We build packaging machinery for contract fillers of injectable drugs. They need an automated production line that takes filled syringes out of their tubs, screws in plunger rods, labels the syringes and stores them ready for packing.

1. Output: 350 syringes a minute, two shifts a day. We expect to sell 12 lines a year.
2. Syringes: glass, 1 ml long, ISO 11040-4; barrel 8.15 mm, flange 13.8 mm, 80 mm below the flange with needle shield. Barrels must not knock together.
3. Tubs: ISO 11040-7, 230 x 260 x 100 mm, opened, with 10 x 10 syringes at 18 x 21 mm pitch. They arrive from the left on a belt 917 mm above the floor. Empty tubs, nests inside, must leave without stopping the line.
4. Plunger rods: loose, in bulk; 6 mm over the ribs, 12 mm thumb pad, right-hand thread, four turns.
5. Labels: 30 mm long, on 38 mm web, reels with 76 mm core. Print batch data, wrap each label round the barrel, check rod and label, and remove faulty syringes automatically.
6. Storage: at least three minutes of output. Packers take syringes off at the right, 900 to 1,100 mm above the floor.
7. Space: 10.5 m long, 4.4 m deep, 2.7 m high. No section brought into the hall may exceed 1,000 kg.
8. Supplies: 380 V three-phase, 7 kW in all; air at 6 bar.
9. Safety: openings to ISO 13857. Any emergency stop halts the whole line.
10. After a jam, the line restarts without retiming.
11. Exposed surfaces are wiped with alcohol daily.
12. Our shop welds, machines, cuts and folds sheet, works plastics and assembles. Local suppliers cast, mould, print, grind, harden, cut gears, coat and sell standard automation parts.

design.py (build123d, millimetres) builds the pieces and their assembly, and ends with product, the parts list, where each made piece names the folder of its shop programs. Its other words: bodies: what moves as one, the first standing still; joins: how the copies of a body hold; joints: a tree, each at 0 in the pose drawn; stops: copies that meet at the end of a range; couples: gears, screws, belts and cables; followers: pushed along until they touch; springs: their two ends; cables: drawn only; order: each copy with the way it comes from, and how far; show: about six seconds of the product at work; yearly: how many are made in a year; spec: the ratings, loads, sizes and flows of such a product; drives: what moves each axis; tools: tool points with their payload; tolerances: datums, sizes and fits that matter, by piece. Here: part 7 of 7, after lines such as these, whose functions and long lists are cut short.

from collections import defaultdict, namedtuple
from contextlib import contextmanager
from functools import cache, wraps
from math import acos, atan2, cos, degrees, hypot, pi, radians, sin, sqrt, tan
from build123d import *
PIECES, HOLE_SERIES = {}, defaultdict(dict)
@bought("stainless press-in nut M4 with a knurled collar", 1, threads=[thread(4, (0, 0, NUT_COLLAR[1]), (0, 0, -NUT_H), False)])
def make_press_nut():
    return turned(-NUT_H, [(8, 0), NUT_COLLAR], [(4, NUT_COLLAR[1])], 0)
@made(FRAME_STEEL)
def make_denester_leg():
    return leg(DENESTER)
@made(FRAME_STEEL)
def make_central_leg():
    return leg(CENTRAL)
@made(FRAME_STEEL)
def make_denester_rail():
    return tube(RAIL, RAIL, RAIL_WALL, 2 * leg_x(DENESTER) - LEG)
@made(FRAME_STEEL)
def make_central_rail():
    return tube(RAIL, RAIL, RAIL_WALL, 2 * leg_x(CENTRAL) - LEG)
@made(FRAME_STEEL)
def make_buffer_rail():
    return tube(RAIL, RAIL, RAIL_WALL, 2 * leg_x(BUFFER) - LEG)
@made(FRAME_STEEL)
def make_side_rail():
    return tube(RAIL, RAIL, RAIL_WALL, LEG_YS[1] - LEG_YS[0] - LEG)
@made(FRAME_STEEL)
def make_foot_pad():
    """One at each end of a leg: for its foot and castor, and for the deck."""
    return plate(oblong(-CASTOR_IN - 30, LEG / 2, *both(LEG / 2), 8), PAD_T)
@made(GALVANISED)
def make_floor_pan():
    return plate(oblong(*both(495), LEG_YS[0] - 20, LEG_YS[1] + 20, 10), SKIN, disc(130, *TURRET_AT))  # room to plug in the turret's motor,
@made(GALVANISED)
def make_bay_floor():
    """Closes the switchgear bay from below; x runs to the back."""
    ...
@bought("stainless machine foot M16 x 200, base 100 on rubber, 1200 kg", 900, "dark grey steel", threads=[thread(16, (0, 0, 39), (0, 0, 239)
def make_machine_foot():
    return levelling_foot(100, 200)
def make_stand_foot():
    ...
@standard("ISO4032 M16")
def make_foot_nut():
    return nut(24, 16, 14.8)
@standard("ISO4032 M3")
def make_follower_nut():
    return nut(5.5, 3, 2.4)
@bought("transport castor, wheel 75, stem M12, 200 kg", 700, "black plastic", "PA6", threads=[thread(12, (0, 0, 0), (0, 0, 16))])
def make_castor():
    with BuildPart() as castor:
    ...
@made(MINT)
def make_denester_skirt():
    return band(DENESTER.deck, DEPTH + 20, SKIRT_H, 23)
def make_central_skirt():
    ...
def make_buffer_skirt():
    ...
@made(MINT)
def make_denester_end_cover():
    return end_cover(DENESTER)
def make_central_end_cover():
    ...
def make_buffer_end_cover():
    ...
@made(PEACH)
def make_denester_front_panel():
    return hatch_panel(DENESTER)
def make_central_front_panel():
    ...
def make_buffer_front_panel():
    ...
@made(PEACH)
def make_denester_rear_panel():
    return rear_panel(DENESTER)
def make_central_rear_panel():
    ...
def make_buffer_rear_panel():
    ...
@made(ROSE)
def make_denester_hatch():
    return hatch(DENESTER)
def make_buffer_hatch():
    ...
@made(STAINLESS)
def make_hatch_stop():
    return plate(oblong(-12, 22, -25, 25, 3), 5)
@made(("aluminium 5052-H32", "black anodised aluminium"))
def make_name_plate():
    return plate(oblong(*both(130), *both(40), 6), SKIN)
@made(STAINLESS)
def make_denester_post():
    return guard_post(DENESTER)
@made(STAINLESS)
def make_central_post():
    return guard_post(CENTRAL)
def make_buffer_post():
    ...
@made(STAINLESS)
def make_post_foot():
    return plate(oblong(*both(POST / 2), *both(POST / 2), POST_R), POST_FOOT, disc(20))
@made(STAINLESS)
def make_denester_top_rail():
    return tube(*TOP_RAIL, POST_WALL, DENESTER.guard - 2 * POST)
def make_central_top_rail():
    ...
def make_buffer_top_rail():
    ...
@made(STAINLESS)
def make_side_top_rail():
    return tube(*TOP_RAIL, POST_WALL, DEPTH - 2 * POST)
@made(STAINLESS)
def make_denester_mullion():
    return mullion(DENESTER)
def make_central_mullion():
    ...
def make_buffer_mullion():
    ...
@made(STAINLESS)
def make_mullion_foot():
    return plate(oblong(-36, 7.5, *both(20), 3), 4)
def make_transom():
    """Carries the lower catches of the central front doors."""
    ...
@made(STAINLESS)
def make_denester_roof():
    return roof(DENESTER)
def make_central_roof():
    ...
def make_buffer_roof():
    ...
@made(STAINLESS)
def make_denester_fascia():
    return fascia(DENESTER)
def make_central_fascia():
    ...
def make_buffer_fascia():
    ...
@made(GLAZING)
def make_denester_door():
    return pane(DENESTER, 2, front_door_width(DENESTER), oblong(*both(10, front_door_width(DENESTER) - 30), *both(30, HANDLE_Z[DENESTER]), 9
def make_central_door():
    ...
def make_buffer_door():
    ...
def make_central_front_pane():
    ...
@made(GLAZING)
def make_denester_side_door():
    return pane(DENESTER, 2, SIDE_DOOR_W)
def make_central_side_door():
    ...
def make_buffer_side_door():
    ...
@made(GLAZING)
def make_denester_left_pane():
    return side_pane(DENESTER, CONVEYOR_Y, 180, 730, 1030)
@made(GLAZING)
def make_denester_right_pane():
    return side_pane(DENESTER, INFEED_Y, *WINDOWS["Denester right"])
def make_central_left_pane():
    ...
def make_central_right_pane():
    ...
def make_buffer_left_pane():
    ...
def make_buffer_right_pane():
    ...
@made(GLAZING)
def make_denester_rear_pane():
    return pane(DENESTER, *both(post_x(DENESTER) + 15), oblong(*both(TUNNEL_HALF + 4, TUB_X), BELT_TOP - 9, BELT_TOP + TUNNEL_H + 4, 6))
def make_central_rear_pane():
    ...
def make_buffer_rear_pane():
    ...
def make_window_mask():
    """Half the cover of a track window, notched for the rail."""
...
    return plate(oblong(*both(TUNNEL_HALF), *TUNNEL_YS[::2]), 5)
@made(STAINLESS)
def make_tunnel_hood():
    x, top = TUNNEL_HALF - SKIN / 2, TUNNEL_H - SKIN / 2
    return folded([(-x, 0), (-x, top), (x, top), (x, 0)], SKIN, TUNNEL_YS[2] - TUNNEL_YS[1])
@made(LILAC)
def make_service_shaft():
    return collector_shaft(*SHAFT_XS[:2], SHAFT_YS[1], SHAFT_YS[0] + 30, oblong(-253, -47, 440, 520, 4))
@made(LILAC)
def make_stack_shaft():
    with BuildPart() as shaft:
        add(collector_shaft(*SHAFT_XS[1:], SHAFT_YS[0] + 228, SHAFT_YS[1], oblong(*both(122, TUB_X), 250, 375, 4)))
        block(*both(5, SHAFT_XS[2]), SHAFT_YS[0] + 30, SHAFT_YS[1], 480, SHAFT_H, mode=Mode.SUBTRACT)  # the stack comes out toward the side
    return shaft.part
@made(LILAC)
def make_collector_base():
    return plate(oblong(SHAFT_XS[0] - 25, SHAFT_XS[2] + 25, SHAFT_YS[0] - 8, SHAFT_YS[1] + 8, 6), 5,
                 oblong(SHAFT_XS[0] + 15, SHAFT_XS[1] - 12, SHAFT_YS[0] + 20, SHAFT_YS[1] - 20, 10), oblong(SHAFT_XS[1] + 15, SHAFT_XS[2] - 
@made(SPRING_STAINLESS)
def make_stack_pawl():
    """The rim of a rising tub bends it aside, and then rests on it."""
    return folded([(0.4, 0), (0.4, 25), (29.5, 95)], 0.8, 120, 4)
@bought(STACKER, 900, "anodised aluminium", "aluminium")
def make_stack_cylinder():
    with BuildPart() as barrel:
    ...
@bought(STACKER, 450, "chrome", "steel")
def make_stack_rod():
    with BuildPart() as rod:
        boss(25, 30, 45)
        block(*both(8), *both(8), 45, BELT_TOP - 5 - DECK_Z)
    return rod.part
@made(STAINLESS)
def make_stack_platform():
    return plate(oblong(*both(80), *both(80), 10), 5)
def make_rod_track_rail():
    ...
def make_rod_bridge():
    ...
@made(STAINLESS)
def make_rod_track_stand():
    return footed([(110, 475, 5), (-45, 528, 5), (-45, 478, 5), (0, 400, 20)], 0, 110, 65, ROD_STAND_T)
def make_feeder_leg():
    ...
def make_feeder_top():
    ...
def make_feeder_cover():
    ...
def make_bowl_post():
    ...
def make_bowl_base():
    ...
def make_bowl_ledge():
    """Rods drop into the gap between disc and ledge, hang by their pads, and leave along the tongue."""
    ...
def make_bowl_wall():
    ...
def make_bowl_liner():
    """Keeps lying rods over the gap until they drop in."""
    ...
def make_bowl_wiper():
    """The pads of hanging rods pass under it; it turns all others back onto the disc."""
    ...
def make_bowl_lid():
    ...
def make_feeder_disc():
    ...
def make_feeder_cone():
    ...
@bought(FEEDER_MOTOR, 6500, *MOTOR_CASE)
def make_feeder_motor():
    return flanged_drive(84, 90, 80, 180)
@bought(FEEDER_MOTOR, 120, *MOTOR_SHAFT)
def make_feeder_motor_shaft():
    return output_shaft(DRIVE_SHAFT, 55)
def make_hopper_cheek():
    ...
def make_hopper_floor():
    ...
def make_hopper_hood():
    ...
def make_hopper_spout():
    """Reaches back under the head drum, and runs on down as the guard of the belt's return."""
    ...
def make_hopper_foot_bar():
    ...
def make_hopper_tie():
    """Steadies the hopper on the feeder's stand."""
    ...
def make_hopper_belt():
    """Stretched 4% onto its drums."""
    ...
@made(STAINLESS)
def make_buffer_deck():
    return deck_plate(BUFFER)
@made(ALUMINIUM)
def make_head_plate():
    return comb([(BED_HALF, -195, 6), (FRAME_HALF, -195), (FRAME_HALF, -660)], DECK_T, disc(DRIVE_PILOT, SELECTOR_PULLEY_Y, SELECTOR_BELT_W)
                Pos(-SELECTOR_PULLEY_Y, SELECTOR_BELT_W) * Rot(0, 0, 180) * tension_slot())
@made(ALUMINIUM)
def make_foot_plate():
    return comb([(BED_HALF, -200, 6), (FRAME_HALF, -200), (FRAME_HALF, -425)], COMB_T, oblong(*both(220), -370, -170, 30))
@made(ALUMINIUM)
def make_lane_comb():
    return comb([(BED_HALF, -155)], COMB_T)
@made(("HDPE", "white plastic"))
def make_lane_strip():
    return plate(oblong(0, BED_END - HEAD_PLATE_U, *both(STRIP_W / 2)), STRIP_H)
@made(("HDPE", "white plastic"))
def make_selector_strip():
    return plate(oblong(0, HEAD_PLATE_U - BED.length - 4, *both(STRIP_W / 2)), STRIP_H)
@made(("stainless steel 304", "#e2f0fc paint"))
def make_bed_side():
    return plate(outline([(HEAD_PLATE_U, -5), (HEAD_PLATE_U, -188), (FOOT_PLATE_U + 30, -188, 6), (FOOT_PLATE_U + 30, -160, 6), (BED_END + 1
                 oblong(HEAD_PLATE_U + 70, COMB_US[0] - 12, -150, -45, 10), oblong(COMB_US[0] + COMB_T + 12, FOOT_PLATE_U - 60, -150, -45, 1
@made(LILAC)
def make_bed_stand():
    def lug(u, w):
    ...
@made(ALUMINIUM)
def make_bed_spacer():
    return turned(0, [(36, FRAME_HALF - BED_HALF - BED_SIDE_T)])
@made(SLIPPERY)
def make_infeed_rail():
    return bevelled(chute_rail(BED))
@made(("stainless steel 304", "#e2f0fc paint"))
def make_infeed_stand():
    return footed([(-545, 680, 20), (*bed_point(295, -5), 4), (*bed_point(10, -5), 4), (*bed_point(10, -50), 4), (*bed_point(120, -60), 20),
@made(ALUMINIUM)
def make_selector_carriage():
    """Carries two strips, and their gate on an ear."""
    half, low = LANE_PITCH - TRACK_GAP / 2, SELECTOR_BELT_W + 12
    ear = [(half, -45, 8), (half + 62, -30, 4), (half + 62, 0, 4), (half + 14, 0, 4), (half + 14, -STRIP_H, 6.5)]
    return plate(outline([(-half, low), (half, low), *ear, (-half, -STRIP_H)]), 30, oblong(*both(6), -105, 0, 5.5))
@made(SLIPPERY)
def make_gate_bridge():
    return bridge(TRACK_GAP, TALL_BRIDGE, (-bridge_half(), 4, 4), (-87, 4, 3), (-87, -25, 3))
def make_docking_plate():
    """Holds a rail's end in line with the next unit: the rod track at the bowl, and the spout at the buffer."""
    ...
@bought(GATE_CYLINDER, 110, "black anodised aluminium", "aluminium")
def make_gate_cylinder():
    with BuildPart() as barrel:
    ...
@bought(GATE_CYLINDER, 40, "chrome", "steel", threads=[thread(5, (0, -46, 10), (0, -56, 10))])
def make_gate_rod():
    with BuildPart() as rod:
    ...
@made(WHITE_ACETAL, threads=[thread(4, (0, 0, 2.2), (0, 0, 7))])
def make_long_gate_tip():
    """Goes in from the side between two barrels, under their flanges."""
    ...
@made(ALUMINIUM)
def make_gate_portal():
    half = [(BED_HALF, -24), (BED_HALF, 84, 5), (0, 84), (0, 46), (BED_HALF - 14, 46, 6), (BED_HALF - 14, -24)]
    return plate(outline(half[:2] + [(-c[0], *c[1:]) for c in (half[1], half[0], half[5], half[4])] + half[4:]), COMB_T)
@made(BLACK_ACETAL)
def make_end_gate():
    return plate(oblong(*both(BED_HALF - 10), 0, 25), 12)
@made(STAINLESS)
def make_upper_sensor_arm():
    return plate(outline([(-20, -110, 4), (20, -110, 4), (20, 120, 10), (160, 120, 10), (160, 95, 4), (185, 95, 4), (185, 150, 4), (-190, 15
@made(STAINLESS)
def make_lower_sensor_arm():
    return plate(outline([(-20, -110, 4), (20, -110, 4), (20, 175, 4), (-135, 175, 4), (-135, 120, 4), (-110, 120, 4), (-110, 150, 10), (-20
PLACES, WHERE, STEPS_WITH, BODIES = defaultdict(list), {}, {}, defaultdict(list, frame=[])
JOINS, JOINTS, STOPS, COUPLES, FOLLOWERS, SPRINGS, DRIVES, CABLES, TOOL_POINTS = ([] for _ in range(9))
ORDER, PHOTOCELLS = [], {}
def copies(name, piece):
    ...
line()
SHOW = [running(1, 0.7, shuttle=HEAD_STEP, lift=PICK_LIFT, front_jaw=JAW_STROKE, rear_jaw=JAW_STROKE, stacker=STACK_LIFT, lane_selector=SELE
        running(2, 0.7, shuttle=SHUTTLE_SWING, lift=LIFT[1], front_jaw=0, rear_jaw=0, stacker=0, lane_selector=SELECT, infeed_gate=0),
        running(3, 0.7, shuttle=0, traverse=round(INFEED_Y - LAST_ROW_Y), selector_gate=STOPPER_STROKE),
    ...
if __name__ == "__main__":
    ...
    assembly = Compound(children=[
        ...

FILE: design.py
        *copies("Central top rail", make_central_top_rail()),  # Central top rail
        *copies("Transom", make_transom()),  # Transom
        *copies("Central mullion", make_central_mullion()),  # Central mullion
        *copies("Central roof", make_central_roof()),  # Central roof
        *copies("Central fascia", make_central_fascia()),  # Central fascia
        *copies("Central rear pane", make_central_rear_pane()),  # Central rear pane
        *copies("Central left pane", make_central_left_pane()),  # Central left pane
        *copies("Central side door", make_central_side_door()),  # Central side door
        *copies("Central door", make_central_door()),  # Central door
        *copies("Central right pane", make_central_right_pane()),  # Central right pane
        *copies("Central front pane", make_central_front_pane()),  # Central front pane
        *copies("Central end cover", make_central_end_cover()),  # Central end cover
        *copies("Large filter fan", make_large_filter_fan()),  # Large filter fan
        *copies("Central front panel", make_central_front_panel()),  # Central front panel
        *copies("Central skirt", make_central_skirt()),  # Central skirt
        *copies("Central rear panel", make_central_rear_panel()),  # Central rear panel
        *copies("Rod track rail", make_rod_track_rail()),  # Rod track rail
        *copies("Rod bridge", make_rod_bridge()),  # Rod bridge
        *copies("Tall tower base", make_tall_tower_base()),  # Tall tower base
        *copies("Frosted lamp", make_frosted_lamp()),  # Frosted lamp
        *copies("Long arm tube", make_long_arm_tube()),  # Long arm tube
        *copies("Central pendant face", make_central_pendant_face()),  # Central pendant face
        *copies("Central pendant case", make_central_pendant_case()),  # Central pendant case
        *copies("Buffer post", make_buffer_post()),  # Buffer post
        *copies("Buffer top rail", make_buffer_top_rail()),  # Buffer top rail
        *copies("Buffer mullion", make_buffer_mullion()),  # Buffer mullion
        *copies("Buffer roof", make_buffer_roof()),  # Buffer roof
        *copies("Buffer fascia", make_buffer_fascia()),  # Buffer fascia
        *copies("Buffer rear pane", make_buffer_rear_pane()),  # Buffer rear pane
        *copies("Buffer left pane", make_buffer_left_pane()),  # Buffer left pane
        *copies("Buffer side door", make_buffer_side_door()),  # Buffer side door
        *copies("Buffer door", make_buffer_door()),  # Buffer door
        *copies("Buffer right pane", make_buffer_right_pane()),  # Buffer right pane
        *copies("Buffer end cover", make_buffer_end_cover()),  # Buffer end cover
        *copies("Filter fan", make_filter_fan()),  # Filter fan
        *copies("Buffer front panel", make_buffer_front_panel()),  # Buffer front panel
        *copies("Buffer hatch", make_buffer_hatch()),  # Buffer hatch
        *copies("Buffer skirt", make_buffer_skirt()),  # Buffer skirt
        *copies("Buffer rear panel", make_buffer_rear_panel()),  # Buffer rear panel
        *copies("Feeder top", make_feeder_top()),  # Feeder top
        *copies("Feeder leg", make_feeder_leg()),  # Feeder leg
        *copies("Stand foot plate", make_stand_foot_plate()),  # Stand foot plate
        *copies("Stand foot", make_stand_foot()),  # Stand foot
        *copies("Feeder cover", make_feeder_cover()),  # Feeder cover
        *copies("Bowl post", make_bowl_post()),  # Bowl post
        *copies("Bowl base", make_bowl_base()),  # Bowl base
        *copies("Bowl ledge", make_bowl_ledge()),  # Bowl ledge
        *copies("Bowl liner", make_bowl_liner()),  # Bowl liner
        *copies("Bowl wall", make_bowl_wall()),  # Bowl wall
        *copies("Docking plate", make_docking_plate()),  # Docking plate
        *copies("Feeder disc", make_feeder_disc()),  # Feeder disc
        *copies("Feeder cone", make_feeder_cone()),  # Feeder cone
        *copies("Bowl wiper", make_bowl_wiper()),  # Bowl wiper
        *copies("Bowl lid", make_bowl_lid()),  # Bowl lid
        *copies("Hopper cheek", make_hopper_cheek()),  # Hopper cheek
        *copies("Hopper floor", make_hopper_floor()),  # Hopper floor
        *copies("Hopper hood", make_hopper_hood()),  # Hopper hood
        *copies("Hopper spout", make_hopper_spout()),  # Hopper spout
        *copies("Hopper tie", make_hopper_tie()),  # Hopper tie
        *copies("Hopper foot bar", make_hopper_foot_bar()),  # Hopper foot bar
        *copies("Hopper belt", make_hopper_belt()),  # Hopper belt
        *copies("First low beam", make_first_low_beam()),  # First low beam
        *copies("Elevator upright", make_elevator_upright()),  # Elevator upright
        *copies("Trunnion", make_trunnion()),  # Trunnion
        *copies("First short leg", make_first_short_leg()),  # First short leg
        *copies("Stand leg cap", make_stand_leg_cap()),  # Stand leg cap
        *copies("Cross brace", make_cross_brace()),  # Cross brace
        *copies("First long leg", make_first_long_leg()),  # First long leg
        *copies("First brace", make_first_brace()),  # First brace
        *copies("First mid beam", make_first_mid_beam()),  # First mid beam
        *copies("Height lever", make_height_lever()),  # Height lever
        *copies("First belt beam", make_first_belt_beam()),  # First belt beam
        *copies("Belt yoke", make_belt_yoke()),  # Belt yoke
        *copies("Backing bar", make_backing_bar()),  # Backing bar
        *copies("Elevator motor", make_elevator_motor()),  # Elevator motor
        *copies("Elevator motor shaft", make_elevator_motor_shaft()),  # Elevator motor shaft
        *copies("Elevator idler stud", make_elevator_idler_stud()),  # Elevator idler stud
        *copies("Elevator drive pulley", make_elevator_drive_pulley()),  # Elevator drive pulley
        *copies("Elevator idler pulley", make_elevator_idler_pulley()),  # Elevator idler pulley
        *copies("First grip belt", make_first_grip_belt()),  # First grip belt
        *copies("Hood bridge", make_hood_bridge()),  # Hood bridge
        *copies("Elevator hood", make_elevator_hood()),  # Elevator hood
        *copies("Second low beam", make_second_low_beam()),  # Second low beam
        *copies("Second short leg", make_second_short_leg()),  # Second short leg
        *copies("Second long leg", make_second_long_leg()),  # Second long leg
        *copies("Second brace", make_second_brace()),  # Second brace
        *copies("Second mid beam", make_second_mid_beam()),  # Second mid beam
        *copies("Second belt beam", make_second_belt_beam()),  # Second belt beam
        *copies("Second grip belt", make_second_grip_belt()),  # Second grip belt
        *copies("Spout rail", make_spout_rail()),  # Spout rail
        *copies("Spout spacer", make_spout_spacer()),  # Spout spacer
        *copies("Window mask", make_window_mask()),  # Window mask
        *copies("Slotted mask", make_slotted_mask()),  # Slotted mask
    ])

product = {
    "name": "Prefilled-syringe rod assembly and labelling line",
    "yearly": 12,
    "pieces": PIECES,
    "bodies": BODIES,
    "joins": JOINS,
    "joints": JOINTS,
    "stops": STOPS,
    "couples": COUPLES,
    "followers": FOLLOWERS,
    "springs": SPRINGS,
    "drives": DRIVES,
    "tools": TOOL_POINTS,
    # Each station is wired to the site: 3 x 380 V + N + earth, through gland, terminal row, main switch and 16 A breaker; power cores are 1.5 mm2.
    # Earth wires go from the terminal row to mounting plate, frame, deck, studs on the panels that carry mains, the hopper, and the stands of feeder and elevators.
    # Drive rail, 220 V from phase to N, 13 A a phase at most: safety contactor, looped from drive to drive. It also feeds the linear feeder.
    # Control rail, 24 V 20 A, 11 A drawn: control supply to safety relay, fieldbus terminals, fans, coder, motion controller and vision computer.
    # Servo drives (6 A, 18 A peak), one each with a power and an encoder cable: traverse, lift (brake cores in its power cable), turret,
    #   receiving wheel, discharge wheel, shuttle, three spin rollers, label wrap, label feed, lane selector.
    # Inverters (2.5 A): tub belt, backing rewind, rod feeder, hopper belt, and one for the two motors of each elevator.
    # Safety relay: two switches a door, the stop buttons, and the denester's light curtain with its muting sensors; a push button resets it. It has the controller brake the axes,
    #   then opens both safe-torque-off channels of every drive, the contactor and the air's dump valve. A two-channel cable joins the three relays, so that any stop button stops the whole line.
    # Fieldbus terminals, nest sensor, reed switches, gripper box, valve terminal, push buttons, lamps, touch panel. Motion controller: label gap sensor. Vision computer: both cameras.
    # Air, 5 bar (1.5 in the buffer): inlet, regulator, valve terminal; one valve each for pusher, stacker, tub gate, tub fork, gripper box, coder, reject gate and the buffer's four gate cylinders.
    # Supply and data cores to one device are drawn as one cable, and ducts, ties and energy chains are left out
    "cables": CABLES,
    "tolerances": {"together": [["Shuttle gear", "Shuttle arm"], ["Chuck cam", "Cam bridge"], ["Turret spindle", "Turret carrier"]]},  # each pair is screwed up, and its dowel holes are finished with one reamer
    "order": ORDER,
    "show": SHOW,
    "spec": {"size": [9340, 3870, 2450], "grams": 2450000, "volts": 380, "watts": 7000},
}
